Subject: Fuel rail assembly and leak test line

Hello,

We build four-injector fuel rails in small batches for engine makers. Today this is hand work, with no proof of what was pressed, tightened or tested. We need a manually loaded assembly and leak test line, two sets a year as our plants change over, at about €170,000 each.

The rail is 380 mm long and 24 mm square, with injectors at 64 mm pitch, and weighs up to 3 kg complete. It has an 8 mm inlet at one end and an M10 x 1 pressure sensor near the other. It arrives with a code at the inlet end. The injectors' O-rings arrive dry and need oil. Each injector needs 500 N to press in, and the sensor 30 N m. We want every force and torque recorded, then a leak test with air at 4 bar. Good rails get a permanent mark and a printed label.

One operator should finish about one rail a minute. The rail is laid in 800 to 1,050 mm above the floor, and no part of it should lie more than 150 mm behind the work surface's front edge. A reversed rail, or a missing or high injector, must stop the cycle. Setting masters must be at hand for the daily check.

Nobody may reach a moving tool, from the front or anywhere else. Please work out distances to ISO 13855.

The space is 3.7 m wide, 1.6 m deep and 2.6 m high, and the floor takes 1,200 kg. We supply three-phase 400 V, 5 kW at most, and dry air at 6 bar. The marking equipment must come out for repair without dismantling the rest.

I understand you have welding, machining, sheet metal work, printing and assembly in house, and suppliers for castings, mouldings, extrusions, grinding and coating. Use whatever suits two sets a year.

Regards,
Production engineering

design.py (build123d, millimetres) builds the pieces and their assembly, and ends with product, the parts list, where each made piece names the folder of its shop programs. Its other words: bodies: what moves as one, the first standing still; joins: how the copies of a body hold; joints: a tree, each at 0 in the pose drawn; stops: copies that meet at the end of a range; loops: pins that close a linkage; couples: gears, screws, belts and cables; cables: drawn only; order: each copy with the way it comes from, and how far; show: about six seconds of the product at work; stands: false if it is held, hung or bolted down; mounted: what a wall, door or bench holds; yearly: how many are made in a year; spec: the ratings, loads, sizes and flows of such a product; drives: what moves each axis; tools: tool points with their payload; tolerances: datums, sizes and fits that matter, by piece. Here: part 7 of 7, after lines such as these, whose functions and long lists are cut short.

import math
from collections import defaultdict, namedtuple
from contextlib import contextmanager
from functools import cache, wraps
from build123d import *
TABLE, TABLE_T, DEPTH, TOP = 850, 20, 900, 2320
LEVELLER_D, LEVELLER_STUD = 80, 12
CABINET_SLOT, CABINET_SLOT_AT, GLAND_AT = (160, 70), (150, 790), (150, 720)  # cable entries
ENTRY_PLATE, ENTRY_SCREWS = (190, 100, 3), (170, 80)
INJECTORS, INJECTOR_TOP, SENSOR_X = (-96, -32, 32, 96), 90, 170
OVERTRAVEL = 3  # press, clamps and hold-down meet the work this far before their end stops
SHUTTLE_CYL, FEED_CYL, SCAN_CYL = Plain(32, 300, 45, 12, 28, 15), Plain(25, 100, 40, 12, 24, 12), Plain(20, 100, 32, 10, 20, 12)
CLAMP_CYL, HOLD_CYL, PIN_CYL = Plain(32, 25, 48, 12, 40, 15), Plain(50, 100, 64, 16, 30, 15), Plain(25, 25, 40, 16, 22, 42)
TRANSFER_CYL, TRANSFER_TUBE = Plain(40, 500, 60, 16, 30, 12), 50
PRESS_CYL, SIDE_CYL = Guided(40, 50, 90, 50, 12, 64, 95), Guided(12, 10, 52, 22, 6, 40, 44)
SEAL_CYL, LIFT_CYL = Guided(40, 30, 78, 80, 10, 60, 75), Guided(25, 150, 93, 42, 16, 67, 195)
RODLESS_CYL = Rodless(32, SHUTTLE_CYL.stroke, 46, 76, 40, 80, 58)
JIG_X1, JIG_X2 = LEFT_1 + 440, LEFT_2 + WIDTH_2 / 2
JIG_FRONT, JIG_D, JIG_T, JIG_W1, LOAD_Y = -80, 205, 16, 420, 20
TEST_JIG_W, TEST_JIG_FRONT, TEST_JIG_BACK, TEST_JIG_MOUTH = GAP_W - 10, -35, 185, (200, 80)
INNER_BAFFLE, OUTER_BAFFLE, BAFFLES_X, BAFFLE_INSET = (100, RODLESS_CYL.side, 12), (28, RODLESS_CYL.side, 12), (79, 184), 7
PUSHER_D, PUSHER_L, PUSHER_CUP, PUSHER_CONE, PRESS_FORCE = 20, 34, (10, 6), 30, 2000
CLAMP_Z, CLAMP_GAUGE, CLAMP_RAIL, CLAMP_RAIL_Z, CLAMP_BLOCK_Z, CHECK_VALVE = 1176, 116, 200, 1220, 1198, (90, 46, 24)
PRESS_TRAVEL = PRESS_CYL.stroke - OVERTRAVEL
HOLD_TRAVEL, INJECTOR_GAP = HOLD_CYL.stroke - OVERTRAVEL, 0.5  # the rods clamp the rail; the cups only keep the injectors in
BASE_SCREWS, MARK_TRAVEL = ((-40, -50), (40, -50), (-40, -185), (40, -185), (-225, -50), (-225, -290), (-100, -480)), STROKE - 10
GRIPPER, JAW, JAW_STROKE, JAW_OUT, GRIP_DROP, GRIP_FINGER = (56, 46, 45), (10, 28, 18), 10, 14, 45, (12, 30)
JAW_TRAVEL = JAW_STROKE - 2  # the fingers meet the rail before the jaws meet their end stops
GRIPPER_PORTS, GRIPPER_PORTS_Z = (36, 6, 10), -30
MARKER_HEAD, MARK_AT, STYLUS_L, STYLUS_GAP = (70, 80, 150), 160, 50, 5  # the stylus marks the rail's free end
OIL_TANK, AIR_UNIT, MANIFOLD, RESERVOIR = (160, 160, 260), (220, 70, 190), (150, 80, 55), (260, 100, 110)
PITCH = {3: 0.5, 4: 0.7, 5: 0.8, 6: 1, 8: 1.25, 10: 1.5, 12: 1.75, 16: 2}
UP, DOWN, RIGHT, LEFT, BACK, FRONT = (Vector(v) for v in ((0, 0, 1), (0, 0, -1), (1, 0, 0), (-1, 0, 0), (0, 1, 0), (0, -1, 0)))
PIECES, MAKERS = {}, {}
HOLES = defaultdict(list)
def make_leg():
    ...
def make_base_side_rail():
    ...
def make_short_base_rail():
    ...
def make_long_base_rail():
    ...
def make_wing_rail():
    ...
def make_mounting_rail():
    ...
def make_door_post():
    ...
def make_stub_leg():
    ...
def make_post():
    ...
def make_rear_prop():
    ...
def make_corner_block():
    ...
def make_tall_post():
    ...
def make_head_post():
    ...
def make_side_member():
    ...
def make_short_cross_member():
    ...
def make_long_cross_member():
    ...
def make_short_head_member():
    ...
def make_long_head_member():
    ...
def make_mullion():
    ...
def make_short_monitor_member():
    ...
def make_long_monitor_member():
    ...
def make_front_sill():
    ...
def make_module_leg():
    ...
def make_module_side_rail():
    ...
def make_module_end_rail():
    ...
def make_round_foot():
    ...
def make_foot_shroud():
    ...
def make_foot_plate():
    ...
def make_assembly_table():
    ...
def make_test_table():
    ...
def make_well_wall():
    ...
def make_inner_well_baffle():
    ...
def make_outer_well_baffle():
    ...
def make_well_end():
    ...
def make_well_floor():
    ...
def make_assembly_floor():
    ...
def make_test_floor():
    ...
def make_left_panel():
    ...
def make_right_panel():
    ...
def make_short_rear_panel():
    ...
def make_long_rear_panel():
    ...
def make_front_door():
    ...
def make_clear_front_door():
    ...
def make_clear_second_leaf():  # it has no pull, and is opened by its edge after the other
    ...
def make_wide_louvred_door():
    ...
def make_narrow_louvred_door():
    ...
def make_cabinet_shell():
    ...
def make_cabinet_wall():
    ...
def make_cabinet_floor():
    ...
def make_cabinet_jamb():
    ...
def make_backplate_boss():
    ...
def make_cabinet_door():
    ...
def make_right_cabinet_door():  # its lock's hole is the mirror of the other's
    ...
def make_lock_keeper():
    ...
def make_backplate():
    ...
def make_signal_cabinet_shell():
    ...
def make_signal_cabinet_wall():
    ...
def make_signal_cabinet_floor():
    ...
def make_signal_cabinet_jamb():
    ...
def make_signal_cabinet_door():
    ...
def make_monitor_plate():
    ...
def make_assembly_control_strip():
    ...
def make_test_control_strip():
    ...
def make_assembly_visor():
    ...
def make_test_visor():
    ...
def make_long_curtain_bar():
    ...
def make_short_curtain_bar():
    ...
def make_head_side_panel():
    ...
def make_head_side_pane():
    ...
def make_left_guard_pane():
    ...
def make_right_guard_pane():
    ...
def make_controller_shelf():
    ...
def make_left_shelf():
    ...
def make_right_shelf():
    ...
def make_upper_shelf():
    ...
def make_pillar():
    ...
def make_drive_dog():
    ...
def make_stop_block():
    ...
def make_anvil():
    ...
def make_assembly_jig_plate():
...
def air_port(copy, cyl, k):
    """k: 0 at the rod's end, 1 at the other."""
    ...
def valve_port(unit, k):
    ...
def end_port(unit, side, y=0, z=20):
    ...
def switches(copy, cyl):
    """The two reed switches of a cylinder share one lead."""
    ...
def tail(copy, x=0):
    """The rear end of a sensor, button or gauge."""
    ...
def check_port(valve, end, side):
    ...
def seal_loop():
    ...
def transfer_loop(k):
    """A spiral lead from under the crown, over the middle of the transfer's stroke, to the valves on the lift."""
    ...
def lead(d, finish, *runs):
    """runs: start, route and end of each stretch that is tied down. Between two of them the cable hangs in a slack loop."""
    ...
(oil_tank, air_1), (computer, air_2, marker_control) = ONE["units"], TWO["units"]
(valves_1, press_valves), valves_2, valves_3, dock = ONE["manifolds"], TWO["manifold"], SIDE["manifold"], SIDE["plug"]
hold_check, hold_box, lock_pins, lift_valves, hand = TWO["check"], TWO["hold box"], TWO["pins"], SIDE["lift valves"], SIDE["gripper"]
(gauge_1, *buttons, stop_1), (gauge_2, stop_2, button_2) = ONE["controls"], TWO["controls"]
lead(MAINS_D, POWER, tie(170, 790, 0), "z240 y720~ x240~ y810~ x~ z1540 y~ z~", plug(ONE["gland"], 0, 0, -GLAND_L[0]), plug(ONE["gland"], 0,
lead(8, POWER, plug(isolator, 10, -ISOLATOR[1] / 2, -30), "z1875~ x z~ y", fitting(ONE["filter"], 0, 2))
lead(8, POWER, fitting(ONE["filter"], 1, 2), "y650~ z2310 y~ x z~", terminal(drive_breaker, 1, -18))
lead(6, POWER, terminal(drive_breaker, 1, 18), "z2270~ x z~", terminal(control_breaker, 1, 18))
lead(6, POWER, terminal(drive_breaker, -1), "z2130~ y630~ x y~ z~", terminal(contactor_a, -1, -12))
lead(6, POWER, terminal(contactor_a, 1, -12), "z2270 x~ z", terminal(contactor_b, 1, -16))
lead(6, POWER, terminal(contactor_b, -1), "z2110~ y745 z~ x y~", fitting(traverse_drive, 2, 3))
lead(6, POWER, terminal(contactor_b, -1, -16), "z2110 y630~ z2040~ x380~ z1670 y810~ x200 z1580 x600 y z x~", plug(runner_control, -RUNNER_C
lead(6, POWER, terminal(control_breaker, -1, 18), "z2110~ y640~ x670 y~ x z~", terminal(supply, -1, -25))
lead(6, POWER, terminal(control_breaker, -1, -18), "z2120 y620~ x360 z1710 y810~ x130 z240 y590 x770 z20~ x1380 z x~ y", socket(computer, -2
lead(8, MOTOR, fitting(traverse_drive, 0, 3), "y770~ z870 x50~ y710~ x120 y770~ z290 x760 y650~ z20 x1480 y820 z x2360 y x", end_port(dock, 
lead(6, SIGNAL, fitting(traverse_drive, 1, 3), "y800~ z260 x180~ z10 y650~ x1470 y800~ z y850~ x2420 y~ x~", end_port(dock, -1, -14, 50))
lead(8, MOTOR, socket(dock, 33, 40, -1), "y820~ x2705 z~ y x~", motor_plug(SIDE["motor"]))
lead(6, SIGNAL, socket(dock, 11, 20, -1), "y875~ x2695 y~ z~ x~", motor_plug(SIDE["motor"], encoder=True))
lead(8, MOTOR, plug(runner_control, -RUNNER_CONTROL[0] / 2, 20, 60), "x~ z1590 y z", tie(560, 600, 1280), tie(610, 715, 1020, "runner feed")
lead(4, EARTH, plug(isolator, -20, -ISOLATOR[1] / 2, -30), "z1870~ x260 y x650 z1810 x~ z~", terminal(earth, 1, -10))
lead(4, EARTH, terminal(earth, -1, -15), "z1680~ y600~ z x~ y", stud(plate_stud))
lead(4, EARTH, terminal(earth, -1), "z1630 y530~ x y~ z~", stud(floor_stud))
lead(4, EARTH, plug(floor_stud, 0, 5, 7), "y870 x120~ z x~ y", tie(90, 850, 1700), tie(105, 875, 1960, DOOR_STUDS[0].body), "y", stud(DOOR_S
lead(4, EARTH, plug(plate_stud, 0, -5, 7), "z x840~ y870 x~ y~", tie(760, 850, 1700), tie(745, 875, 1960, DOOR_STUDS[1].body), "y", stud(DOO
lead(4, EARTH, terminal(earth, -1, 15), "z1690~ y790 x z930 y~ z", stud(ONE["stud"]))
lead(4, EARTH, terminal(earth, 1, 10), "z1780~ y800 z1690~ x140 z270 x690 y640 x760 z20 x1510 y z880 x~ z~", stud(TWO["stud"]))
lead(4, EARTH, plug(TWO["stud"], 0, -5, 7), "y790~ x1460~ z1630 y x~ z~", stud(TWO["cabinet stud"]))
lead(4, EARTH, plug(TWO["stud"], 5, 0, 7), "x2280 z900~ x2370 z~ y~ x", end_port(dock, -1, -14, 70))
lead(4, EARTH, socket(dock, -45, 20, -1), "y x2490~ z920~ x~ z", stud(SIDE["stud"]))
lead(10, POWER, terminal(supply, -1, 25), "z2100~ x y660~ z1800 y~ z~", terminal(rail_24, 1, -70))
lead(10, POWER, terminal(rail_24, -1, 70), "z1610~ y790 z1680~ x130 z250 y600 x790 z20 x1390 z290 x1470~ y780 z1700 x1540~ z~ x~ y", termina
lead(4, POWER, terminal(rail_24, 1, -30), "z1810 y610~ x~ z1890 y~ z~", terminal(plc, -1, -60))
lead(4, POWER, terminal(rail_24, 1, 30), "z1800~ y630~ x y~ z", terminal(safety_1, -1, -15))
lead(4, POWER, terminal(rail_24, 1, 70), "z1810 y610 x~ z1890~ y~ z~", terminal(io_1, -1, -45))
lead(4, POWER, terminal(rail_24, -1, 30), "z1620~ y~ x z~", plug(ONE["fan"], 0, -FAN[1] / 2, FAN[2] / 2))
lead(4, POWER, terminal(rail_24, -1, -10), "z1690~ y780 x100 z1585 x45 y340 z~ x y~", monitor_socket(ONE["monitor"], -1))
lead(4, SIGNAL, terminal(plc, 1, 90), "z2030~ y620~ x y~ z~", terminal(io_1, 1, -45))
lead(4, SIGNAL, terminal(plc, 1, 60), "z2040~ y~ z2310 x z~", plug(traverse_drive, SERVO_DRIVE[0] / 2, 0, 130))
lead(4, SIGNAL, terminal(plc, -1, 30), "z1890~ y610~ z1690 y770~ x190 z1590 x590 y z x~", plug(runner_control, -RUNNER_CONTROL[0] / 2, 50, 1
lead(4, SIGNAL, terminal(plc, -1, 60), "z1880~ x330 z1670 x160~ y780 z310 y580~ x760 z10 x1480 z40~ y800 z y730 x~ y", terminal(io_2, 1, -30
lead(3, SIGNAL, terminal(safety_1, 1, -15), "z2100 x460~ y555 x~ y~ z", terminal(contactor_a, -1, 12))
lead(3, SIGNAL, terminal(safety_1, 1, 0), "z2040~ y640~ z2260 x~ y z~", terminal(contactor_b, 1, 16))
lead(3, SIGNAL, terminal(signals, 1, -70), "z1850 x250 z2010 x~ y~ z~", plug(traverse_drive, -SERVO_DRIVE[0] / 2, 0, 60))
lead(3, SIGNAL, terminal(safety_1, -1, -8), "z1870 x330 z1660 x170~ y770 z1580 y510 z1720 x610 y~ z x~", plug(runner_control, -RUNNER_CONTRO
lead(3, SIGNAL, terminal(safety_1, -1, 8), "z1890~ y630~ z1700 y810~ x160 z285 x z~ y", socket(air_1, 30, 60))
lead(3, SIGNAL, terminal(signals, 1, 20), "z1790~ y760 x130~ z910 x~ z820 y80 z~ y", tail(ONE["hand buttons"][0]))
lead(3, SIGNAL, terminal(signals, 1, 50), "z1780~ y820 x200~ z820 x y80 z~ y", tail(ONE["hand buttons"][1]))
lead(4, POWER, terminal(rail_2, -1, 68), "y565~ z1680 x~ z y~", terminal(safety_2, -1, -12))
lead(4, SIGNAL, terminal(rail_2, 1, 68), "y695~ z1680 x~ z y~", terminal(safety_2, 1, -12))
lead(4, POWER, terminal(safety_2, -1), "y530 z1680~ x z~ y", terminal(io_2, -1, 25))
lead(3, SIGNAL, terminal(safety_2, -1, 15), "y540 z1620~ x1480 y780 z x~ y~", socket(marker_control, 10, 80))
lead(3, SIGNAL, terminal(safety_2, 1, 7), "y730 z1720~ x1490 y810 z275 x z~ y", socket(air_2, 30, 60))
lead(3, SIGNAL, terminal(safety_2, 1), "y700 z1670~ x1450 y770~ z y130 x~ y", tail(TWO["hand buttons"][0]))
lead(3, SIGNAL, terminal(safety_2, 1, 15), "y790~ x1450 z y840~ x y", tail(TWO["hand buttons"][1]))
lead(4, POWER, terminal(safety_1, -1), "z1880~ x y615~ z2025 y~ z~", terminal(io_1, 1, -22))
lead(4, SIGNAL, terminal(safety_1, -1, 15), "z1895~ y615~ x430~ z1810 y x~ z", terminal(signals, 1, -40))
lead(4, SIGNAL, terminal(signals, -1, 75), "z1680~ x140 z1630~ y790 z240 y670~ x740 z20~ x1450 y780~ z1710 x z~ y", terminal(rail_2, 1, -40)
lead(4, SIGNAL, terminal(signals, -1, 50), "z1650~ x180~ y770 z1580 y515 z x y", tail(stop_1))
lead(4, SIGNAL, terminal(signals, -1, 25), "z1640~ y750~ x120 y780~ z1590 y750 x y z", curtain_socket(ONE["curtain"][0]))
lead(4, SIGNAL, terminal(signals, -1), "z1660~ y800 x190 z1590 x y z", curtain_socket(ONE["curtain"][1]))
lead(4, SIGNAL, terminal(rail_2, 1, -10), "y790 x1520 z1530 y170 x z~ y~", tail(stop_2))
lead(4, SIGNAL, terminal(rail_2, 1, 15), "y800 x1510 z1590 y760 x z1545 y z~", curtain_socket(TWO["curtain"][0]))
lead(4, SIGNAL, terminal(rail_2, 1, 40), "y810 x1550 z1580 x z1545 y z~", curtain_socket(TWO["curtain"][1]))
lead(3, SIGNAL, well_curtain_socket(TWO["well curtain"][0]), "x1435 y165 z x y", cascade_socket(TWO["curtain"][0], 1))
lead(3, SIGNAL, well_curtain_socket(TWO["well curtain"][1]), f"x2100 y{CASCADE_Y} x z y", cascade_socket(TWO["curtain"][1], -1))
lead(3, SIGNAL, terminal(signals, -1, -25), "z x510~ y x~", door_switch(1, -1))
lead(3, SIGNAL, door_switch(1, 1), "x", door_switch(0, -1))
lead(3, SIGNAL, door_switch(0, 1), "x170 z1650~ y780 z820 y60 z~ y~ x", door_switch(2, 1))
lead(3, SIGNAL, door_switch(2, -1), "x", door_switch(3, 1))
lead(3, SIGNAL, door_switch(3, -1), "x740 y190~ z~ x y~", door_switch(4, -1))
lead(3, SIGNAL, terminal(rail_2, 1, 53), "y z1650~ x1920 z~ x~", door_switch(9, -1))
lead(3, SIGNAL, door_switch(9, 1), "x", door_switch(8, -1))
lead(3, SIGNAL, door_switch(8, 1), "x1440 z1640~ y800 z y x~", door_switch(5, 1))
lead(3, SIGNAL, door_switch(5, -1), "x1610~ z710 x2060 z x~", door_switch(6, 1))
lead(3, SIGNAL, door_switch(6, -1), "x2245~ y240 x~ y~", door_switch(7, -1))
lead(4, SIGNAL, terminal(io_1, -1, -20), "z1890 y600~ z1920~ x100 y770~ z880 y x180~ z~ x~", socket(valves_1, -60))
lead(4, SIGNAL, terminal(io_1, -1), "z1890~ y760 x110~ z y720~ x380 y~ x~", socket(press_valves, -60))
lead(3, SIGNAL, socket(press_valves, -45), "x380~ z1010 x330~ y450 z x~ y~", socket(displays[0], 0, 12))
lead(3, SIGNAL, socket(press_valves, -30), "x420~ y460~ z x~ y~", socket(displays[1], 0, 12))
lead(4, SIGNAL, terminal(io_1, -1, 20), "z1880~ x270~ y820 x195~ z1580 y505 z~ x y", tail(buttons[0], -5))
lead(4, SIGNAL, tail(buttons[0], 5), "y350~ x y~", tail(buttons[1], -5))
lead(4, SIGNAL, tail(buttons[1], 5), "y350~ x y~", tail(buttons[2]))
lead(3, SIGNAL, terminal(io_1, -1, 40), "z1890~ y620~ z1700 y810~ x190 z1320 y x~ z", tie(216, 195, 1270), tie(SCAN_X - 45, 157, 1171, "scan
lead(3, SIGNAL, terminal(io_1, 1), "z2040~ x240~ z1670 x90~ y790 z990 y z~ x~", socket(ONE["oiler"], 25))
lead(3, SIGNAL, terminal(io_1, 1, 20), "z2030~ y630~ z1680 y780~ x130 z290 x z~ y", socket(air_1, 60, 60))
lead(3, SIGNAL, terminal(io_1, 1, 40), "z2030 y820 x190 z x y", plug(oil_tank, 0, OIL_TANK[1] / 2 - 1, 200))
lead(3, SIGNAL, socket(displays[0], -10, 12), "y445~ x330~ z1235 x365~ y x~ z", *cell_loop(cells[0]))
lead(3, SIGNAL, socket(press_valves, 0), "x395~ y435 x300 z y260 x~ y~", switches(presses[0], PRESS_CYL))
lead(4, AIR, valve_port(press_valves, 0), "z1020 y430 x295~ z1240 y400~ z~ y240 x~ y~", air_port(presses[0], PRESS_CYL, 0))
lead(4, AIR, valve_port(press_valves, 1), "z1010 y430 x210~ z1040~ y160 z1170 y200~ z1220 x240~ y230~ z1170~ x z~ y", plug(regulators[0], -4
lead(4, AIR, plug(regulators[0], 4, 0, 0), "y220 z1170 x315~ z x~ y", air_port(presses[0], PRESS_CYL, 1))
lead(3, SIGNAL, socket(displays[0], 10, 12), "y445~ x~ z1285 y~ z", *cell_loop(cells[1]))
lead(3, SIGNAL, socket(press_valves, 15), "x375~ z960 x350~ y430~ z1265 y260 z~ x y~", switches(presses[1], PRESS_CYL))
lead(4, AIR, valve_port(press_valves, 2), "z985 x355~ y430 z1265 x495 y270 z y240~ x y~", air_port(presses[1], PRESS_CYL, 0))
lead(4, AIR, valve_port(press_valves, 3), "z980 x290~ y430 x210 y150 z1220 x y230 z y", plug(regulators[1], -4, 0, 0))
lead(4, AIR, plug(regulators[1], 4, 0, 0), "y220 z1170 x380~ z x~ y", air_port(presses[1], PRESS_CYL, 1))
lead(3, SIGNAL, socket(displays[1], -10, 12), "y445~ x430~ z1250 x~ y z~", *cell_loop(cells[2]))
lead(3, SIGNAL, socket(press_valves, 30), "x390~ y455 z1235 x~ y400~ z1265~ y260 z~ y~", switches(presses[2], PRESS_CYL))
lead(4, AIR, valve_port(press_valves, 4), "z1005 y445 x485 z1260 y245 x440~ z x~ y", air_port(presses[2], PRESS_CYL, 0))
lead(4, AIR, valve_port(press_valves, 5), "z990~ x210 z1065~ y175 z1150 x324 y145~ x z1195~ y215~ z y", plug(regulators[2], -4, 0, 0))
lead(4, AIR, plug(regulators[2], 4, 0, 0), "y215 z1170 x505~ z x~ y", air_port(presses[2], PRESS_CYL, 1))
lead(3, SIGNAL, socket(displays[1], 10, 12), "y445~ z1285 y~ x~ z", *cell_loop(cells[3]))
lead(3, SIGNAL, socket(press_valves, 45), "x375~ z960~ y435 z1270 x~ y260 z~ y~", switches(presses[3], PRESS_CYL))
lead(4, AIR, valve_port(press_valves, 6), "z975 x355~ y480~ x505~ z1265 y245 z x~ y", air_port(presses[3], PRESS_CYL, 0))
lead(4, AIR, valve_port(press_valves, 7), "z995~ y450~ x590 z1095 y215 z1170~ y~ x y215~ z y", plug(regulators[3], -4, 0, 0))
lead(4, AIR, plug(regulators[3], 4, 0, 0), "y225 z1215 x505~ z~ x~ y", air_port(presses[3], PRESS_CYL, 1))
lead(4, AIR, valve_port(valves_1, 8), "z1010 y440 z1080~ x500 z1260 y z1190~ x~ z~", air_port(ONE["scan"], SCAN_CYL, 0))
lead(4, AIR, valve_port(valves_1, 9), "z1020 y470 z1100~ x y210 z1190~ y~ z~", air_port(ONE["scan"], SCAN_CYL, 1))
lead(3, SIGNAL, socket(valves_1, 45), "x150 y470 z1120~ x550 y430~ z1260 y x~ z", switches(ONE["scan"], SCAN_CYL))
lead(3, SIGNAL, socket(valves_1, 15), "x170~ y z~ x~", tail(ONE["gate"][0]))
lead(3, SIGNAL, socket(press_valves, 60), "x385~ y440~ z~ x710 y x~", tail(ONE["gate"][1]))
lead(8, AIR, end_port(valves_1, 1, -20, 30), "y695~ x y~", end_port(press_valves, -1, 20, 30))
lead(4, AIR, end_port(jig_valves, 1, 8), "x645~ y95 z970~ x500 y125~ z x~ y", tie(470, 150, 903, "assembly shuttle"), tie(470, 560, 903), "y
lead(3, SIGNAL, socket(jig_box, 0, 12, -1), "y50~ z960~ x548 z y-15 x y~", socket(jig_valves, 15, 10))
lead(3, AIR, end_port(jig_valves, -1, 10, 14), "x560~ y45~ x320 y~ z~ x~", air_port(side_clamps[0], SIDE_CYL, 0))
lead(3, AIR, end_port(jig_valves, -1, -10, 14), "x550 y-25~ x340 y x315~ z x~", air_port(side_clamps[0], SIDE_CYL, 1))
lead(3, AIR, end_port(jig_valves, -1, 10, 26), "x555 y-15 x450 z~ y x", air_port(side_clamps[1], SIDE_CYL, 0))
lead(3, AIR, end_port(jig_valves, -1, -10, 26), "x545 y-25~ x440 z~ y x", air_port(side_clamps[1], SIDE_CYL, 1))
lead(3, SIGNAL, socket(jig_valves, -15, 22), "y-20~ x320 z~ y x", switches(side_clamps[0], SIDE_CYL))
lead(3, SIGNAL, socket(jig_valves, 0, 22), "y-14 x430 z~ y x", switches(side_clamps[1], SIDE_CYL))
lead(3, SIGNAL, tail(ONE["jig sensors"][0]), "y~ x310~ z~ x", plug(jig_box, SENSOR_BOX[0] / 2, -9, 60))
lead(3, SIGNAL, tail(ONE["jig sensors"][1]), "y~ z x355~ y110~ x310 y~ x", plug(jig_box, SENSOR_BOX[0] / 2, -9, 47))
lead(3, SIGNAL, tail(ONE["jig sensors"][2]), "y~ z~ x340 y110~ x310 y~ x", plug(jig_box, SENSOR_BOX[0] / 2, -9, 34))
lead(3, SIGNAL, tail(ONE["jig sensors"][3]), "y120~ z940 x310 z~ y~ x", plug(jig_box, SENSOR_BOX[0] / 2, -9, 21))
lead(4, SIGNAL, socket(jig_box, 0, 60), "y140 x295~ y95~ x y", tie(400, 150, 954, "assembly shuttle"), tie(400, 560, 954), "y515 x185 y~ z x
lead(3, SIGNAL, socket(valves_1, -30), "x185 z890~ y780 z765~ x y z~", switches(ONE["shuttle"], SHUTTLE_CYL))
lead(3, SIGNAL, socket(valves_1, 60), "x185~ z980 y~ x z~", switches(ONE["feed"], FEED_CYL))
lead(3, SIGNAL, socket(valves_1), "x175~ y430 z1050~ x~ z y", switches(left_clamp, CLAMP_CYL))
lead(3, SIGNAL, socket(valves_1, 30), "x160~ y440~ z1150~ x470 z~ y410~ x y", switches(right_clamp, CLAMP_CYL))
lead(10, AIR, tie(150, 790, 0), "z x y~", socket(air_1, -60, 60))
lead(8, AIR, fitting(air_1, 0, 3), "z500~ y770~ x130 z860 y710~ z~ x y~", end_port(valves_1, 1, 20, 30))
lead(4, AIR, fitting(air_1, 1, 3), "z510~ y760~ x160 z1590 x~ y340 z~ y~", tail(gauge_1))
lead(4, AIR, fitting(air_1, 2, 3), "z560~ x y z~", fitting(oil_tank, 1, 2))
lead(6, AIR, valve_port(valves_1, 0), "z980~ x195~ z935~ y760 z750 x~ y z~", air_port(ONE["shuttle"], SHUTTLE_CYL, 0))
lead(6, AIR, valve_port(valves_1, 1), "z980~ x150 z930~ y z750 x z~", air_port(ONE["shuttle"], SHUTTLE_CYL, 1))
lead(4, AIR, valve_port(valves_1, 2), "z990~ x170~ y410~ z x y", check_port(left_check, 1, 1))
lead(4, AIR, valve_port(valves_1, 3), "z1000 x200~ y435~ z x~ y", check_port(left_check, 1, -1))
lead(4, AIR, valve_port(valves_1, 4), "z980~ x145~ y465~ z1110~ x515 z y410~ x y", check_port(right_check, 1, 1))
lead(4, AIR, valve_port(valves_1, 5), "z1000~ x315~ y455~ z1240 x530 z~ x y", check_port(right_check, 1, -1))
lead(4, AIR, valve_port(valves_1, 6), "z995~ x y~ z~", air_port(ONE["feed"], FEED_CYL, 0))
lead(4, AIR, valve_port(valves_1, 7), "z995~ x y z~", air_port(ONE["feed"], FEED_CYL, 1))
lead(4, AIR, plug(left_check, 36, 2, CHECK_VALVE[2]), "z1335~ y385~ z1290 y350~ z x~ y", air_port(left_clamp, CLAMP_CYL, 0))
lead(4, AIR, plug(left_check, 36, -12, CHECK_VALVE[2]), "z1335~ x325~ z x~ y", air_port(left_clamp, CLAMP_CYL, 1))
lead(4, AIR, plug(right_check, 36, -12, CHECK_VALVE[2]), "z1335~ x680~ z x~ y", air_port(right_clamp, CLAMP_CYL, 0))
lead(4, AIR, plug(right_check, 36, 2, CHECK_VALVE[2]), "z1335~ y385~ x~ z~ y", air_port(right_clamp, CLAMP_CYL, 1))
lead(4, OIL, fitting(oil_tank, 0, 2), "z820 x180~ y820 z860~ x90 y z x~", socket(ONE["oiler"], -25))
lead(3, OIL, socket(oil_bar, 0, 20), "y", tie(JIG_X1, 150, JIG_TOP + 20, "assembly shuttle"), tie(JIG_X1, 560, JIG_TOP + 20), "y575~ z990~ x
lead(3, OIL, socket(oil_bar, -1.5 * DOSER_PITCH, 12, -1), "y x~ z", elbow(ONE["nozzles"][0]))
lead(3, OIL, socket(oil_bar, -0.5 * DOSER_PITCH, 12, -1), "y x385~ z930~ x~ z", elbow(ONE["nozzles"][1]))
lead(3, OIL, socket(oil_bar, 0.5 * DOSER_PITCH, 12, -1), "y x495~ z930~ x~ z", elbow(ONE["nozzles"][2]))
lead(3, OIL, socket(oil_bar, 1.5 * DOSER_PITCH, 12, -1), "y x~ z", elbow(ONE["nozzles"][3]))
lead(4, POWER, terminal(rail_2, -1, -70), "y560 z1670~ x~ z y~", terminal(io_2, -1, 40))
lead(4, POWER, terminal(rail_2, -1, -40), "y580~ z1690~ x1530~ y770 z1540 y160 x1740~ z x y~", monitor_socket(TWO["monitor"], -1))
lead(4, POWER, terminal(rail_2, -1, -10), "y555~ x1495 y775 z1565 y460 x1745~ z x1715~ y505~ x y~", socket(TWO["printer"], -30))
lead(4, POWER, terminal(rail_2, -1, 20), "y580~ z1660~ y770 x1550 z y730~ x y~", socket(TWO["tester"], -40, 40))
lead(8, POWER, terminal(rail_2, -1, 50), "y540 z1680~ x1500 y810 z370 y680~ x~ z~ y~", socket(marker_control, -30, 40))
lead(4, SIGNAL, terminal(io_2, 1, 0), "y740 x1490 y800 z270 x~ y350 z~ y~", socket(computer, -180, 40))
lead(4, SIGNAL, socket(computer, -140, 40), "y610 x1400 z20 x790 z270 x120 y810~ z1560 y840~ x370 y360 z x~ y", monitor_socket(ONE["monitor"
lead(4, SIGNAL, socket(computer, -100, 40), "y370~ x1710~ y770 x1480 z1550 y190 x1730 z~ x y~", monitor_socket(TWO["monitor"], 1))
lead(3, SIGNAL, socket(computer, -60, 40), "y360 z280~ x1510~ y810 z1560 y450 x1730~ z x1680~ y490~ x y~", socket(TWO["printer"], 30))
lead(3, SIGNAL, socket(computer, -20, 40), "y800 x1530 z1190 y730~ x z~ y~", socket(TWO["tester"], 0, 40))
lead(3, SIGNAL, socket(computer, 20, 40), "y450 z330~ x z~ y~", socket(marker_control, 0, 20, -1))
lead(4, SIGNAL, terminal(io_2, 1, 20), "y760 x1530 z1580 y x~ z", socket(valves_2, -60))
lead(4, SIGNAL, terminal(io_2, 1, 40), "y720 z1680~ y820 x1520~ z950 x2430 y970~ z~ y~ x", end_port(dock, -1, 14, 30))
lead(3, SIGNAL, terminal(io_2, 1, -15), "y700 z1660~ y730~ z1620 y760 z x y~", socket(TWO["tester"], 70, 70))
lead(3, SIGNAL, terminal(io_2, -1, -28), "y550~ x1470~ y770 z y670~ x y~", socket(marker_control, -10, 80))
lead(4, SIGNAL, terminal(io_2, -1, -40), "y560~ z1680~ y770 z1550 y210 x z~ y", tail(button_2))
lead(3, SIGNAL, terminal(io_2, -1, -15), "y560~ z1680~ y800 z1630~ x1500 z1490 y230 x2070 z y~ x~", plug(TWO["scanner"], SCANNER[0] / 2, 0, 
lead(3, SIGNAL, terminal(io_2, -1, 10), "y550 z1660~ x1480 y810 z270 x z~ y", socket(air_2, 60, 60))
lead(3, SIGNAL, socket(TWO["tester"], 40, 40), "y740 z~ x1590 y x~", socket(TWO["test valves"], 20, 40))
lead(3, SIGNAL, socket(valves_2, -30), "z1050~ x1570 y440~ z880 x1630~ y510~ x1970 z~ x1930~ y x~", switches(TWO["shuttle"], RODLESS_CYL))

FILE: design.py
lead(3, SIGNAL, socket(valves_2), "z1045~ x1475~ z x~ y~", switches(TWO["seal"], SEAL_CYL))
lead(3, SIGNAL, socket(valves_2, 30), "z1055~ x1580 y235 z1125~ x z~ y~", end_port(hold_box, 1, 0, 40))
lead(3, SIGNAL, fitting(hold_box, 0, 1), "z1145~ y245~ x y~ z", switches(TWO["hold"], HOLD_CYL))
lead(3, SIGNAL, socket(valves_2, 45), "z1055~ x1580 z970 y x~ z", switches(lock_pins[0], PIN_CYL))
lead(3, SIGNAL, socket(valves_2, 60), "z1050~ x1580 z910 x1630~ y520~ x y z~", switches(lock_pins[1], PIN_CYL))
lead(10, AIR, tie(1495, 790, 0), "z y720~ x y~", socket(air_2, -60, 60))
lead(8, AIR, fitting(air_2, 0, 3), "z500~ y780~ x1490 z860 y270 x~ z y~", plug(valves_2, -MANIFOLD[0] / 2, 20, 30))
lead(6, AIR, fitting(air_2, 1, 3), "z490~ y~ x1500 z860 x1680 z~ x~", plug(TWO["reservoir"], -RESERVOIR[0] / 2, 0, RESERVOIR[2] - RESERVOIR[1] / 2))
lead(6, AIR, fitting(air_2, 2, 3), "z810 y810~ x1520 z870~ x2290 z950~ x2420 z~ y x~", end_port(dock, -1, -14, 30))
lead(4, AIR, socket(air_2, 0, 120), "y700~ x1510 y800~ z1530 y150 x z~ y~", tail(gauge_2))
lead(6, AIR, valve_port(valves_2, 0), f"x1490~ z870~ y675 x1955 y500 z y200 x{JIG_X2 + BAFFLES_X[0]}~ y x~", air_port(TWO["shuttle"], RODLESS_CYL, 0))
lead(6, AIR, valve_port(valves_2, 1), "x1570 y380~ z855 x1620~ y505 x1910 z~ y~ x~", air_port(TWO["shuttle"], RODLESS_CYL, 1))
lead(4, AIR, valve_port(valves_2, 2), "x y385~ z y~", air_port(TWO["seal"], SEAL_CYL, 0))
lead(4, AIR, valve_port(valves_2, 3), "x y395~ z y~", air_port(TWO["seal"], SEAL_CYL, 1))
lead(4, AIR, valve_port(valves_2, 4), "x1500 y410~ z1205 y540~ x z~ y~", check_port(hold_check, 1, 1))
lead(4, AIR, valve_port(valves_2, 5), "x1485 z1020~ x1515~ z1215 y540~ x~ z~ y~", check_port(hold_check, 1, -1))
lead(4, AIR, plug(hold_check, -36, -12, CHECK_VALVE[2]), "z1195~ x y~ z~", air_port(TWO["hold"], HOLD_CYL, 0))
lead(4, AIR, plug(hold_check, -36, 12, CHECK_VALVE[2]), "z1210~ x~ y z", air_port(TWO["hold"], HOLD_CYL, 1))
lead(4, AIR, valve_port(valves_2, 6), "x1490 z955~ y360~ x y~ z~", air_port(lock_pins[0], PIN_CYL, 0))
lead(4, AIR, valve_port(valves_2, 7), "x1580 y x~ z", air_port(lock_pins[0], PIN_CYL, 1))
lead(4, AIR, valve_port(valves_2, 8), "x1550 z930~ x1620 y500~ x2060 y x~ z", air_port(lock_pins[1], PIN_CYL, 0))
lead(4, AIR, valve_port(valves_2, 9), "x1570 z~ x1630 y510 x2070 z940~ y x~ z~", air_port(lock_pins[1], PIN_CYL, 1))
lead(4, AIR, plug(TWO["reservoir"], RESERVOIR[0] / 2, 0, RESERVOIR[2] - RESERVOIR[1] / 2), "x1990~ z860 y800~ x2200 y z1120 x~ z", end_port(TWO["regulator"], -1, -12, 14))
lead(4, AIR, end_port(TWO["regulator"], -1, 12, 14), "z1120 x2120~ z1160 y240~ x y~ z", fitting(TWO["test valves"], 2, 3))
lead(4, AIR, fitting(TWO["test valves"], 1, 3), "z1150~ x1710~ y470 z1230~ y730 z~ x y~", socket(TWO["tester"], -70, 100))
lead(4, AIR, fitting(TWO["test valves"], 0, 3), "z1185 y z~", fitting(TWO["leak"], 0, 1))
lead(4, AIR, socket(TWO["test valves"], -20, 40), "x~ y455 z y~", *seal_loop())

# ---------------------------------------------------------------- side module
lead(4, SIGNAL, socket(dock, -11, 20, -1), "y820~ x2830 y z950~ x2720 z~ x~", socket(valves_3, -60))
lead(6, AIR, socket(dock, -33, 40, -1), "y830~ z1020~ y480 x z~ y~", plug(valves_3, MANIFOLD[0] / 2, 20, 30))
lead(3, SIGNAL, tail(SIDE["home"]), "y850~ x2730~ y x2700~ z~ x", socket(valves_3, -20))
lead(6, AIR, valve_port(valves_3, 9), "z960~ x2570 z x~ y~", air_port(SIDE["transfer"], TRANSFER_CYL, 0))
lead(6, AIR, valve_port(valves_3, 8), "z960~ x2830~ y445~ z y400~ x y~", air_port(SIDE["transfer"], TRANSFER_CYL, 1))
lead(3, SIGNAL, socket(valves_3, 20), "x2710 y325~ z1175 x y365~ z~ y~", switches(SIDE["transfer"], TRANSFER_CYL))
lead(4, AIR, end_port(valves_3, 1, -20, 30), "y460 x2830~ z1480 x y~ z~", *transfer_loop(0))
lead(4, SIGNAL, socket(valves_3, 0), "x2720 z930~ y360~ x2600~ z1490 x y~ z~", *transfer_loop(1))
lead(4, AIR, end_port(lift_valves, -1, -8, 24), "y395~ z x~ y~", air_port(SIDE["lift"], LIFT_CYL, 0))
lead(4, AIR, end_port(lift_valves, -1, 8, 14), "y395 z1305~ x z~ y~", air_port(SIDE["lift"], LIFT_CYL, 1))
lead(3, SIGNAL, end_port(lift_valves, -1, -8, 12), "y385 x~ z~ y", switches(SIDE["lift"], LIFT_CYL))
for offset, finish in ((-14, AIR), (0, SIGNAL), (14, AIR)):
    start, end = socket(lift_valves, offset, 4, -1), plug(hand, -offset, -(GRIPPER[1] + GRIPPER_PORTS[1]) / 2, GRIPPER_PORTS_Z)
    lead(3, finish, start, "z", tie(*(start.at + DOWN * 15), start.body), tie(*(end.at + UP * 15), end.body), "z", end)
lead(8, POWER, socket(marker_control, 30, 40), "y760~ x1520~ z910 y840~ x2420 z980~ y1000 z~ y x~", end_port(dock, -1, 14, 50))
lead(8, POWER, socket(dock, -45, 65, -1), "y830 x2400~ z1220 x~ y z~", plug(SIDE["marker"], 0, 0, STYLUS_L + MARKER_HEAD[2] + 8))


def pierce(entry):
    """A hole in the entry plate for each cable that rises through it."""
    top = entry.at(z=ENTRY_PLATE[2])
    for cable in CABLES:
        for (_, a, way), (_, b, _) in zip(cable["through"], cable["through"][1:]):
            x, y, _ = a if abs(way[2]) > 0.5 else b
            if min(a[2], b[2]) <= top.Z < max(a[2], b[2]) and abs(x - top.X) < CABINET_SLOT[0] / 2 and abs(y - top.Y) < CABINET_SLOT[1] / 2:
                hole(entry, "drill", Vector(x, y, top.Z), DOWN, cable["d"] + 0.3, ENTRY_PLATE[2], True)


pierce(ONE["entry"])
pierce(TWO["entry"])


def copies(make):
    part = make()
    return [copy.place * part for copy in COPIES[make.title]]

def parts_list():
    """Bought pieces come with their tapped holes; made pieces list the threads of their levelling studs."""
    pieces = {title: dict(PIECES[title]) for title in COPIES}
    for title, entry in pieces.items():
        taps = [h for h in HOLES[title] if h.kind == "tap" and ("bought" in entry or h.d >= LEVELLER_STUD)]
        if taps:
            entry["threads"] = [{"male": False, "d": h.d, "pitch": PITCH[h.d], "from": list(h.at), "to": numbers(Vector(h.at) + Vector(h.way) * h.depth)} for h in taps]
    return pieces


def both(joint, value):
    return {f"{side} {joint}": value for side in ("left", "right")}


PRESSES = [cup.body for cup in ONE["pushers"]]

if __name__ == "__main__":
    assembly = Compound(children=[
        *copies(make_leg),  # Leg
        *copies(make_base_side_rail),  # Base side rail
        *copies(make_short_base_rail),  # Short base rail
        *copies(make_long_base_rail),  # Long base rail
        *copies(make_wing_rail),  # Wing rail
        *copies(make_mounting_rail),  # Mounting rail
        *copies(make_door_post),  # Door post
        *copies(make_stub_leg),  # Stub leg
        *copies(make_post),  # Post
        *copies(make_rear_prop),  # Rear prop
        *copies(make_corner_block),  # Corner block
        *copies(make_tall_post),  # Tall post
        *copies(make_head_post),  # Head post
        *copies(make_side_member),  # Side member
        *copies(make_short_cross_member),  # Short cross member
        *copies(make_long_cross_member),  # Long cross member
        *copies(make_short_head_member),  # Short head member
        *copies(make_long_head_member),  # Long head member
        *copies(make_mullion),  # Mullion
        *copies(make_short_monitor_member),  # Short monitor member
        *copies(make_long_monitor_member),  # Long monitor member
        *copies(make_front_sill),  # Front sill
        *copies(make_module_leg),  # Module leg
        *copies(make_module_side_rail),  # Module side rail
        *copies(make_module_end_rail),  # Module end rail
        *copies(make_round_foot),  # Round foot
        *copies(make_foot_shroud),  # Foot shroud
        *copies(make_foot_plate),  # Foot plate
        *copies(make_assembly_table),  # Assembly table
        *copies(make_test_table),  # Test table
        *copies(make_well_wall),  # Well wall
        *copies(make_inner_well_baffle),  # Inner well baffle
        *copies(make_outer_well_baffle),  # Outer well baffle
        *copies(make_well_end),  # Well end
        *copies(make_well_floor),  # Well floor
        *copies(make_assembly_floor),  # Assembly floor
        *copies(make_test_floor),  # Test floor
        *copies(make_left_panel),  # Left panel
        *copies(make_right_panel),  # Right panel
        *copies(make_short_rear_panel),  # Short rear panel
        *copies(make_long_rear_panel),  # Long rear panel
        *copies(make_front_door),  # Front door
        *copies(make_clear_front_door),  # Clear front door
        *copies(make_clear_second_leaf),  # Clear second leaf
        *copies(make_wide_louvred_door),  # Wide louvred door
        *copies(make_narrow_louvred_door),  # Narrow louvred door
        *copies(make_cabinet_shell),  # Cabinet shell
        *copies(make_cabinet_wall),  # Cabinet wall
        *copies(make_cabinet_floor),  # Cabinet floor
        *copies(make_cabinet_jamb),  # Cabinet jamb
        *copies(make_backplate_boss),  # Backplate boss
        *copies(make_cabinet_door),  # Cabinet door
        *copies(make_right_cabinet_door),  # Right cabinet door
        *copies(make_lock_keeper),  # Lock keeper
        *copies(make_backplate),  # Backplate
        *copies(make_signal_cabinet_shell),  # Signal cabinet shell
        *copies(make_signal_cabinet_wall),  # Signal cabinet wall
        *copies(make_signal_cabinet_floor),  # Signal cabinet floor
        *copies(make_signal_cabinet_jamb),  # Signal cabinet jamb
        *copies(make_signal_cabinet_door),  # Signal cabinet door
        *copies(make_monitor_plate),  # Monitor plate
        *copies(make_assembly_control_strip),  # Assembly control strip
        *copies(make_test_control_strip),  # Test control strip
        *copies(make_head_side_panel),  # Head side panel
        *copies(make_head_side_pane),  # Head side pane
        *copies(make_left_guard_pane),  # Left guard pane
        *copies(make_right_guard_pane),  # Right guard pane
        *copies(make_assembly_visor),  # Assembly visor
        *copies(make_test_visor),  # Test visor
        *copies(make_long_curtain_bar),  # Long curtain bar
        *copies(make_short_curtain_bar),  # Short curtain bar
        *copies(make_controller_shelf),  # Controller shelf
        *copies(make_left_shelf),  # Left shelf
        *copies(make_right_shelf),  # Right shelf
        *copies(make_upper_shelf),  # Upper shelf
        *copies(make_pillar),  # Pillar
        *copies(make_drive_dog),  # Drive dog
        *copies(make_stop_block),  # Stop block
        *copies(make_anvil),  # Anvil
        *copies(make_assembly_jig_plate),  # Assembly jig plate
        *copies(make_nest),  # Nest
        *copies(make_rail_support),  # Rail support
        *copies(make_injector_guide),  # Injector guide
        *copies(make_injector_comb),  # Injector comb
        *copies(make_reverse_stop),  # Reverse stop
        *copies(make_end_support),  # End support
        *copies(make_inlet_support),  # Inlet support
        *copies(make_guide_gusset),  # Guide gusset
        *copies(make_side_clamp_riser),  # Side clamp riser
        *copies(make_test_jig_plate),  # Test jig plate
        *copies(make_rail_bar),  # Rail bar
        *copies(make_jig_cheek),  # Jig cheek
        *copies(make_cradle_block),  # Cradle block
        *copies(make_injector_rest),  # Injector rest
        *copies(make_jig_back_plate),  # Jig back plate
        *copies(make_jig_lug),  # Jig lug
        *copies(make_traverse_base),  # Traverse base
        *copies(make_traverse_carriage),  # Traverse carriage
        *copies(make_nut_block),  # Nut block
        *copies(make_traverse_head),  # Traverse head
        *copies(make_tail_bracket),  # Tail bracket
        *copies(make_bearing_cap),  # Bearing cap
        *copies(make_motor_mount),  # Motor mount
        *copies(make_pusher),  # Pusher
        *copies(make_bridge_post),  # Bridge post
        *copies(make_bridge),  # Bridge
        *copies(make_front_beam),  # Front beam
        *copies(make_rear_beam),  # Rear beam
        *copies(make_press_rib),  # Press rib
        *copies(make_scanner_carriage),  # Scanner carriage
        *copies(make_scanner_dog),  # Scanner dog
        *copies(make_head_bracket),  # Head bracket
        *copies(make_stalk),  # Stalk
        *copies(make_gate_bracket),  # Gate bracket
        *copies(make_clamp_upright),  # Clamp upright
        *copies(make_upright_cap),  # Upright cap
        *copies(make_rail_stop),  # Rail stop
        *copies(make_cylinder_spacer),  # Cylinder spacer
        *copies(make_clamp_slide),  # Clamp slide
        *copies(make_rod_joint),  # Rod joint
        *copies(make_runner_base),  # Runner base
        *copies(make_runner_slide),  # Runner slide
        *copies(make_reaction_plate),  # Reaction plate
        *copies(make_feed_stand),  # Feed stand
        *copies(make_runner_stop),  # Runner stop
        *copies(make_oiler_stand),  # Oiler stand
        *copies(make_tray),  # Tray
        *copies(make_tray_bracket),  # Tray bracket
        *copies(make_tray_nest),  # Tray nest
        *copies(make_master_block),  # Master block
        *copies(make_setting_gauge),  # Setting gauge
        *copies(make_left_round_post),  # Left round post
        *copies(make_right_round_post),  # Right round post
        *copies(make_crown),  # Crown
        *copies(make_left_side_frame),  # Left side frame
        *copies(make_right_side_frame),  # Right side frame
        *copies(make_slide_bed),  # Slide bed
        *copies(make_end_beam),  # End beam
        *copies(make_hold_down_carriage),  # Hold down carriage
        *copies(make_hold_down_arm),  # Hold down arm
        *copies(make_hold_down_plate),  # Hold down plate
        *copies(make_hold_down_rod),  # Hold down rod
        *copies(make_pin_guide),  # Pin guide
        *copies(make_valve_panel),  # Valve panel
        *copies(make_regulator_post),  # Regulator post
        *copies(make_seal_head),  # Seal head
        *copies(make_seal_cap),  # Seal cap
        *copies(make_scanner_post),  # Scanner post
        *copies(make_tester_wall),  # Tester wall
        *copies(make_tester_shelf),  # Tester shelf
        *copies(make_deck),  # Deck
        *copies(make_caster_plate),  # Caster plate
        *copies(make_docking_plate),  # Docking plate
        *copies(make_guard_side_tube),  # Guard side tube
        *copies(make_guard_side_sill),  # Guard side sill
        *copies(make_guard_end_tube),  # Guard end tube
        *copies(make_guard_end_sill),  # Guard end sill
        *copies(make_guard_post),  # Guard post
        *copies(make_front_hood_post),  # Front hood post
        *copies(make_front_guard_post),  # Front guard post
        *copies(make_rear_hood_post),  # Rear hood post
        *copies(make_guard_front_sill),  # Guard front sill
        *copies(make_guard_short_sill),  # Guard short sill
        *copies(make_guard_tie),  # Guard tie
        *copies(make_annex_arm),  # Annex arm
        *copies(make_annex_end_tube),  # Annex end tube
        *copies(make_annex_post),  # Annex post
        *copies(make_upper_guard_panel),  # Upper guard panel
        *copies(make_lower_guard_panel),  # Lower guard panel
        *copies(make_tie_panel),  # Tie panel
        *copies(make_annex_roof_pane),  # Annex roof pane
        *copies(make_annex_end_pane),  # Annex end pane
        *copies(make_module_front_pane),  # Module front pane
        *copies(make_hood_side),  # Hood side
        *copies(make_hood_lid),  # Hood lid
        *copies(make_hood_end),  # Hood end
        *copies(make_transfer_upright),  # Transfer upright
        *copies(make_guide_bracket),  # Guide bracket
        *copies(make_bush_housing),  # Bush housing
        *copies(make_crosshead),  # Crosshead
        *copies(make_gripper_plate),  # Gripper plate
        *copies(make_front_gripper_finger),  # Front gripper finger
        *copies(make_rear_gripper_finger),  # Rear gripper finger
        *copies(make_marking_nest),  # Marking nest
        *copies(make_marking_rest),  # Marking rest
        *copies(make_lift_stop),  # Lift stop
        *copies(make_marker_column),  # Marker column
        *copies(make_clinch_nut),  # Clinch nut
        *copies(make_shoulder_screw),  # Shoulder screw
        *copies(make_tube_plug),  # Tube plug
        *copies(make_centring_sleeve),  # Centring sleeve
        *copies(make_levelling_stud),  # Levelling stud
        *copies(make_short_leveller),  # Short leveller
        *copies(make_long_leveller),  # Long leveller
        *copies(make_caster_fork),  # Caster fork
        *copies(make_caster_wheel),  # Caster wheel
        *copies(make_hinge_frame_leaf),  # Hinge frame leaf
        *copies(make_hinge_door_leaf),  # Hinge door leaf
        *copies(make_door_pull),  # Door pull
        *copies(make_side_door_pull),  # Side door pull
        *copies(make_panel_clip),  # Panel clip
        *copies(make_lock_housing),  # Lock housing
        *copies(make_lock_cam),  # Lock cam
        *copies(make_door_catch),  # Door catch
        *copies(make_catch_strike),  # Catch strike
        *copies(make_shuttle_rail),  # Shuttle rail
        *copies(make_runner_rail),  # Runner rail
        *copies(make_clamp_rail),  # Clamp rail
        *copies(make_scanner_rail),  # Scanner rail
        *copies(make_traverse_rail),  # Traverse rail
        *copies(make_guide_block_15),  # Guide block 15
        *copies(make_guide_block_20),  # Guide block 20
        *copies(make_shuttle_cylinder),  # Shuttle cylinder
        *copies(make_shuttle_piston_rod),  # Shuttle piston rod
        *copies(make_feed_cylinder),  # Feed cylinder
        *copies(make_feed_piston_rod),  # Feed piston rod
        *copies(make_scanner_cylinder),  # Scanner cylinder
        *copies(make_scanner_piston_rod),  # Scanner piston rod
        *copies(make_clamp_cylinder),  # Clamp cylinder
        *copies(make_clamp_piston_rod),  # Clamp piston rod
        *copies(make_press_cylinder),  # Press cylinder
        *copies(make_press_yoke),  # Press yoke
        *copies(make_side_clamp_cylinder),  # Side clamp cylinder
        *copies(make_side_clamp_yoke),  # Side clamp yoke
        *copies(make_hold_down_cylinder),  # Hold down cylinder
        *copies(make_hold_down_piston_rod),  # Hold down piston rod
        *copies(make_lock_pin_cylinder),  # Lock pin cylinder
        *copies(make_lock_pin),  # Lock pin
        *copies(make_rodless_cylinder),  # Rodless cylinder
        *copies(make_rodless_saddle),  # Rodless saddle
        *copies(make_seal_cylinder),  # Seal cylinder
        *copies(make_seal_yoke),  # Seal yoke
        *copies(make_lift_cylinder),  # Lift cylinder
        *copies(make_lift_yoke),  # Lift yoke
        *copies(make_transfer_cylinder),  # Transfer cylinder
        *copies(make_transfer_piston_rod),  # Transfer piston rod
        *copies(make_guide_shaft),  # Guide shaft
        *copies(make_guide_bush),  # Guide bush
        *copies(make_pin_bush),  # Pin bush
        *copies(make_gripper_body),  # Gripper body
        *copies(make_gripper_pinion),  # Gripper pinion
        *copies(make_rear_gripper_jaw),  # Rear gripper jaw
        *copies(make_front_gripper_jaw),  # Front gripper jaw
        *copies(make_shock_absorber),  # Shock absorber
        *copies(make_buffer),  # Buffer
        *copies(make_proximity_sensor),  # Proximity sensor
        *copies(make_light_sensor),  # Light sensor
        *copies(make_gate_sensor),  # Gate sensor
        *copies(make_traverse_ball_screw),  # Traverse ball screw
        *copies(make_ball_nut),  # Ball nut
        *copies(make_thrust_bearing_inner_ring),  # Thrust bearing inner ring
        *copies(make_thrust_bearing_outer_ring),  # Thrust bearing outer ring
        *copies(make_tail_bearing_inner_ring),  # Tail bearing inner ring
        *copies(make_tail_bearing_outer_ring),  # Tail bearing outer ring
        *copies(make_locknut),  # Locknut
        *copies(make_coupling),  # Coupling
        *copies(make_servo_motor),  # Servo motor
        *copies(make_servo_rotor),  # Servo rotor
        *copies(make_load_cell),  # Load cell
        *copies(make_force_monitor),  # Force monitor
        *copies(make_nut_runner),  # Nut runner
        *copies(make_runner_spindle),  # Runner spindle
        *copies(make_socket),  # Socket
        *copies(make_set_screw),  # Set screw
        *copies(make_oil_nozzle),  # Oil nozzle
        *copies(make_test_fitting),  # Test fitting
        *copies(make_check_valve),  # Check valve
        *copies(make_seal_ring),  # Seal ring
        *copies(make_marking_head),  # Marking head
        *copies(make_toggle_base),  # Toggle base
        *copies(make_toggle_handle),  # Toggle handle
        *copies(make_toggle_link),  # Toggle link
        *copies(make_toggle_arm),  # Toggle arm
        *copies(make_fuel_rail),  # Fuel rail
        *copies(make_injector),  # Injector
        *copies(make_pressure_sensor),  # Pressure sensor
        *copies(make_setting_master),  # Setting master
        *copies(make_monitor),  # Monitor
        *copies(make_monitor_screen),  # Monitor screen
        *copies(make_push_button),  # Push button
        *copies(make_stop_button),  # Stop button
        *copies(make_pressure_gauge),  # Pressure gauge
        *copies(make_ring_nut),  # Ring nut
        *copies(make_curtain_emitter),  # Curtain emitter
        *copies(make_curtain_receiver),  # Curtain receiver
        *copies(make_well_curtain_emitter),  # Well curtain emitter
        *copies(make_well_curtain_receiver),  # Well curtain receiver
        *copies(make_hand_button),  # Hand button
        *copies(make_computer),  # Computer
        *copies(make_runner_controller),  # Runner controller
        *copies(make_leak_tester),  # Leak tester
        *copies(make_barcode_printer),  # Barcode printer
        *copies(make_barcode_scanner),  # Barcode scanner
        *copies(make_angled_barcode_scanner),  # Angled barcode scanner
        *copies(make_oil_tank),  # Oil tank
        *copies(make_oil_valve),  # Oil valve
        *copies(make_oil_distributor),  # Oil distributor
        *copies(make_air_service_unit),  # Air service unit
        *copies(make_valve_manifold),  # Valve manifold
        *copies(make_jig_valve_block),  # Jig valve block
        *copies(make_lift_valve_block),  # Lift valve block
        *copies(make_press_regulator),  # Press regulator
        *copies(make_test_regulator),  # Test regulator
        *copies(make_air_reservoir),  # Air reservoir
        *copies(make_test_valve_block),  # Test valve block
        *copies(make_reference_leak),  # Reference leak
        *copies(make_marker_controller),  # Marker controller
        *copies(make_signal_box),  # Signal box
        *copies(make_module_plug),  # Module plug
        *copies(make_servo_drive),  # Servo drive
        *copies(make_mains_filter),  # Mains filter
        *copies(make_cable_gland),  # Cable gland
        *copies(make_cable_entry_plate),  # Cable entry plate
        *copies(make_signal_entry_plate),  # Signal entry plate
        *copies(make_floor_duct),  # Floor duct
        *copies(make_window_grommet),  # Window grommet
        *copies(make_main_isolator),  # Main isolator
        *copies(make_isolator_handle),  # Isolator handle
        *copies(make_gland_locknut),  # Gland locknut
        *copies(make_earth_stud),  # Earth stud
        *copies(make_cabinet_fan),  # Cabinet fan
        *copies(make_outlet_grille),  # Outlet grille
        *copies(make_din_rail),  # Din rail
        *copies(make_wiring_duct),  # Wiring duct
        *copies(make_circuit_breaker),  # Circuit breaker
        *copies(make_contactor),  # Contactor
        *copies(make_power_supply),  # Power supply
        *copies(make_logic_controller),  # Logic controller
        *copies(make_safety_controller),  # Safety controller
        *copies(make_remote_io),  # Remote io
        *copies(make_terminal_strip),  # Terminal strip
        *copies(make_earth_terminals),  # Earth terminals
        *copies(button_screw(4, 8)),  # Button screw M4x8
        *copies(button_screw(4, 10)),  # Button screw M4x10
        *copies(button_screw(4, 12)),  # Button screw M4x12
        *copies(button_screw(5, 8)),  # Button screw M5x8
        *copies(button_screw(5, 10)),  # Button screw M5x10
        *copies(button_screw(5, 12)),  # Button screw M5x12
        *copies(button_screw(5, 16)),  # Button screw M5x16
        *copies(button_screw(5, 20)),  # Button screw M5x20
        *copies(button_screw(5, 25)),  # Button screw M5x25
        *copies(button_screw(6, 12)),  # Button screw M6x12
        *copies(button_screw(6, 16)),  # Button screw M6x16
        *copies(button_screw(8, 20)),  # Button screw M8x20
        *copies(cap_screw(3, 8)),  # Cap screw M3x8
        *copies(cap_screw(4, 12)),  # Cap screw M4x12
        *copies(cap_screw(4, 16)),  # Cap screw M4x16
        *copies(cap_screw(4, 20)),  # Cap screw M4x20
        *copies(cap_screw(4, 25)),  # Cap screw M4x25
        *copies(cap_screw(4, 40)),  # Cap screw M4x40
        *copies(cap_screw(5, 10)),  # Cap screw M5x10
        *copies(cap_screw(5, 12)),  # Cap screw M5x12
        *copies(cap_screw(5, 16)),  # Cap screw M5x16
        *copies(cap_screw(5, 20)),  # Cap screw M5x20
        *copies(cap_screw(5, 25)),  # Cap screw M5x25
        *copies(cap_screw(5, 30)),  # Cap screw M5x30
        *copies(cap_screw(5, 40)),  # Cap screw M5x40
        *copies(cap_screw(5, 45)),  # Cap screw M5x45
        *copies(cap_screw(5, 50)),  # Cap screw M5x50
        *copies(cap_screw(5, 55)),  # Cap screw M5x55
        *copies(cap_screw(5, 80)),  # Cap screw M5x80
        *copies(cap_screw(6, 12)),  # Cap screw M6x12
        *copies(cap_screw(6, 16)),  # Cap screw M6x16
        *copies(cap_screw(6, 20)),  # Cap screw M6x20
        *copies(cap_screw(6, 25)),  # Cap screw M6x25
        *copies(cap_screw(6, 30)),  # Cap screw M6x30
        *copies(cap_screw(6, 35)),  # Cap screw M6x35
        *copies(cap_screw(6, 100)),  # Cap screw M6x100
        *copies(cap_screw(8, 20)),  # Cap screw M8x20
        *copies(cap_screw(8, 25)),  # Cap screw M8x25
        *copies(cap_screw(8, 30)),  # Cap screw M8x30
        *copies(cap_screw(8, 35)),  # Cap screw M8x35
        *copies(cap_screw(10, 30)),  # Cap screw M10x30
        *copies(dowel(5, 24)),  # Dowel 5x24
        *copies(dowel(6, 12)),  # Dowel 6x12
        *copies(dowel(6, 16)),  # Dowel 6x16
        *copies(dowel(6, 20)),  # Dowel 6x20
        *copies(dowel(6, 24)),  # Dowel 6x24
        *copies(dowel(6, 28)),  # Dowel 6x28
        *copies(dowel(6, 32)),  # Dowel 6x32
        *copies(dowel(6, 40)),  # Dowel 6x40
        *copies(nut(5)),  # Nut M5
        *copies(nut(6)),  # Nut M6
        *copies(nut(12)),  # Nut M12
        *copies(nut(16)),  # Nut M16
        *copies(slot_nut(5)),  # Slot nut M5
        *copies(slot_nut(6)),  # Slot nut M6
        *copies(thin_nut(8)),  # Thin nut M8
        *copies(thin_nut(12)),  # Thin nut M12
        *copies(washer(4)),  # Washer M4
        *copies(washer(5)),  # Washer M5
        *copies(washer(8)),  # Washer M8
        *copies(washer(16)),  # Washer M16
    ])

product = {
    "name": "Fuel rail assembly and leak test cell",
    "yearly": 2,
    "pieces": parts_list(),
    "bodies": dict(BODIES),
    "joins": JOINS,
    "joints": JOINTS,
    "stops": STOPS,
    "loops": LOOPS,
    "couples": COUPLES,
    "drives": DRIVES,
    "tools": [
        {"on": ONE["jig"].name, "at": numbers(ONE["jig"].at(0, LOAD_Y, JIG_T)), "payload_kg": 3},
        {"on": TWO["jig"].name, "at": numbers(TWO["jig"].at(0, TEST_JIG_BACK / 2, JIG_T)), "payload_kg": 3},
        {"on": hand.name, "at": numbers(hand.at()), "payload_kg": 3},
    ],
    "tolerances": {"together": [list(pair) for pair in dict.fromkeys(REAMED)]},

    # Supply rails
    #   3 x 400 V + N + PE, 16 A: mains cord, gland, lockable isolator in the cabinet's left wall, filter, two breakers.
    #     The cabinet's doors need a key, its cables pass a membrane plate, and its filter fan keeps oil mist out.
    #   Drive rail, 3 x 230 V 10 A: drive breaker and two contactors in series. One phase each feeds the traverse drive (3 A)
    #     and the nut runner controller (6 A).
    #   Control rail, 230 V 10 A: control breaker; power supply (2.4 A) and computer (1.2 A).
    #   24 V 20 A: power supply, fused terminal strip in each cabinet; about 17 A drawn by PLC, I/O, safety controllers, valves,
    #     monitors, printer, leak tester, marker controller and fan. Supply to strip and strip to strip: 10 mm cables,
    #     2 x 4 mm2 for 30 A; station 2's 12.5 A lose 0.8 V, and the marker's 2 x 2.5 mm2 another 0.25 V, 4.4 % in all.
    #   Air, 6 bar: a service unit in each base; 4 bar test air from the reservoir, through its precision regulator. Spare valve ports are plugged.
    #   Earth: a stud each on backplate, both cabinets, the mains cabinet's doors and the three tables; the motor by the fourth core of its cable.
    #     All that goes to the side module passes its plug.
    # Safety: each station has its own safety controller, with its curtain, two-hand buttons, stop button and door chain as inputs.
    #   Either stop button drops both contactors and the dump valves of both stations; one cable links the two controllers.
    #   A curtain or door stops its own station only. Station 1: safe torque off of the nut runner, 24 V of its I/O outputs.
    #     Station 2: safe torque off of the traverse (by the link cable), the marker controller's enable, 24 V of its I/O outputs.
    #     Without that 24 V the cylinders' valves close in their centre, so that the lift stays up and the gripper shut.
    #   Nothing is muted. Shuttles, side clamps and scanner slide run only while both hand buttons are held (ISO 13851);
    #     their valves hang on the two-hand output alone, since the jigs cross the curtains.
    #   All else runs only with the shuttle in and all beams clear. The lowest beam leaves 18 mm over the table.
    #     At station 2 a short curtain, cascaded with the main one, carries the beams on down the well to its baffles.
    #     Curtain 12, controller 15, valve 25 and run-out 28 make 80 ms, or 160 mm (ISO 13855); the nearest tool that they stop, the clamp slide, is 162 mm away.
    #   A rail that is reversed or not seated keeps clamps or hold-down short of their switches, and the cycle stops there.
    #   The hold-down waits for both lock pins; the transfer for hold-down, seal and lift at home; the traverse for the lift.
    # Control: the PLC's network runs to the servo drive, the nut runner controller, both remote I/O stations and, through the
    #   switch in the second, to the computer. That station also starts leak tester and marker controller and reads their done,
    #   pass and fail. The computer takes the scanned code from the PLC, stores the results, and sends mark and label their text.
    #   A rail that has passed is carried to the marking carriage, marked, and laid back in the test jig for unloading.
    # Consumers
    #   Traverse motor: its servo drive, orange 8 mm cable, 4 x 1.5 mm2, 9 A peak; encoder: the drive's feedback port, 6 mm cable.
    #   Nut runner with its transducer and encoder: its controller, one 8 mm hybrid cable with a loop for the feed.
    #   Load cells: the two force monitors, 3 mm leads with a loop each. Jig sensors and jig valves: the jig's signal box.
    #     Jig, scanner, lift and gripper trail spiral cords and tubes, which are drawn plain
    #   Reed switches, height gate and traverse switch: the inputs of their valve blocks, 3 mm leads; manifolds: remote I/O, 4 mm cables.
    #   Buttons, scanners, oil valve, level and pressure switches: remote I/O, 3 and 4 mm leads. Fan: 24 V strip.
    #   Dump valves and their monitoring contacts: the stop output of their station's safety controller, 3 mm leads.
    #     A broken curtain does not drop them, so that the shuttles keep their air.
    #   Test valves: leak tester. The reference leak's valve is shut but for calibration.
    #   Marking head: marker controller, 8 mm power and signal cable.
    # Each line is one cable with all its cores, or one tube; the ties that gather them into looms are left out
    "cables": CABLES,
    "order": ORDER,
    # The two stations stand apart and are anchored through their round feet, with the duct between them; the anchors belong to the building.
    "stands": False,
    "mounted": [c.name for c in (*COPIES["Round foot"], DUCT_ON_FLOOR)],
    "show": [
        {"move": {"scanner slide": SCAN_CYL.stroke, **both("side clamp", SIDE_CYL.stroke - OVERTRAVEL), "test shuttle": RODLESS_CYL.stroke}, "seconds": 1},
        {"move": {"assembly shuttle": SHUTTLE_CYL.stroke, **both("lock pin", PIN_CYL.stroke), "hold-down": HOLD_TRAVEL}, "seconds": 1},
        {"move": {**both("clamp", CLAMP_CYL.stroke - OVERTRAVEL), "inlet seal": SEAL_CYL.stroke, "scanner slide": 0}, "seconds": 0.7},
        {"move": {**dict.fromkeys(PRESSES, PRESS_TRAVEL), "runner feed": FEED_CYL.stroke}, "seconds": 1},
        {"move": {"nut runner": 360, "inlet seal": 0, "hold-down": 0}, "seconds": 1},
        {"move": {**dict.fromkeys(PRESSES, 0), "runner feed": 0, "transfer": TRANSFER_CYL.stroke, "marker traverse": MARK_TRAVEL}, "seconds": 1.7},
        {"move": {**both("clamp", 0), "lift": LIFT_CYL.stroke}, "seconds": 1},
        {"move": {"gripper": JAW_TRAVEL}, "seconds": 0.3},
    ],
    "spec": {
        "grams": 1000000,
        "volts": 400,
        "watts": 5000,  # the supply's rating; the loads add up to 2,450
        "size": [None, None, TOP],
        "work": [
            *({"drive": name, "by": "fluid", "out": name, "travel": PRESS_CYL.stroke, "newtons": PRESS_FORCE / len(INJECTORS), "rated": air_force(PRESS_CYL)} for name in PRESSES),
            {"drive": "inlet seal", "by": "fluid", "out": "inlet seal", "travel": SEAL_CYL.stroke, "newtons": 600, "rated": air_force(SEAL_CYL)},
            {"drive": "hold-down", "by": "fluid", "out": "hold-down", "travel": HOLD_CYL.stroke, "newtons": 1000, "rated": air_force(HOLD_CYL, pulls=True)},
        ],
        "loads": [
            {"on": ONE["jig"].name, "newtons": PRESS_FORCE, "way": numbers(DOWN), "at": numbers(ONE["jig"].at(0, LOAD_Y, JIG_T))},
            *({"on": cup.name, "newtons": PRESS_FORCE / len(INJECTORS), "way": numbers(UP), "at": numbers(cup.at(z=PUSHER_L))} for cup in ONE["pushers"]),
            {"in": TWO["seal head"].name, "bar": 4},
        ],
    },
}
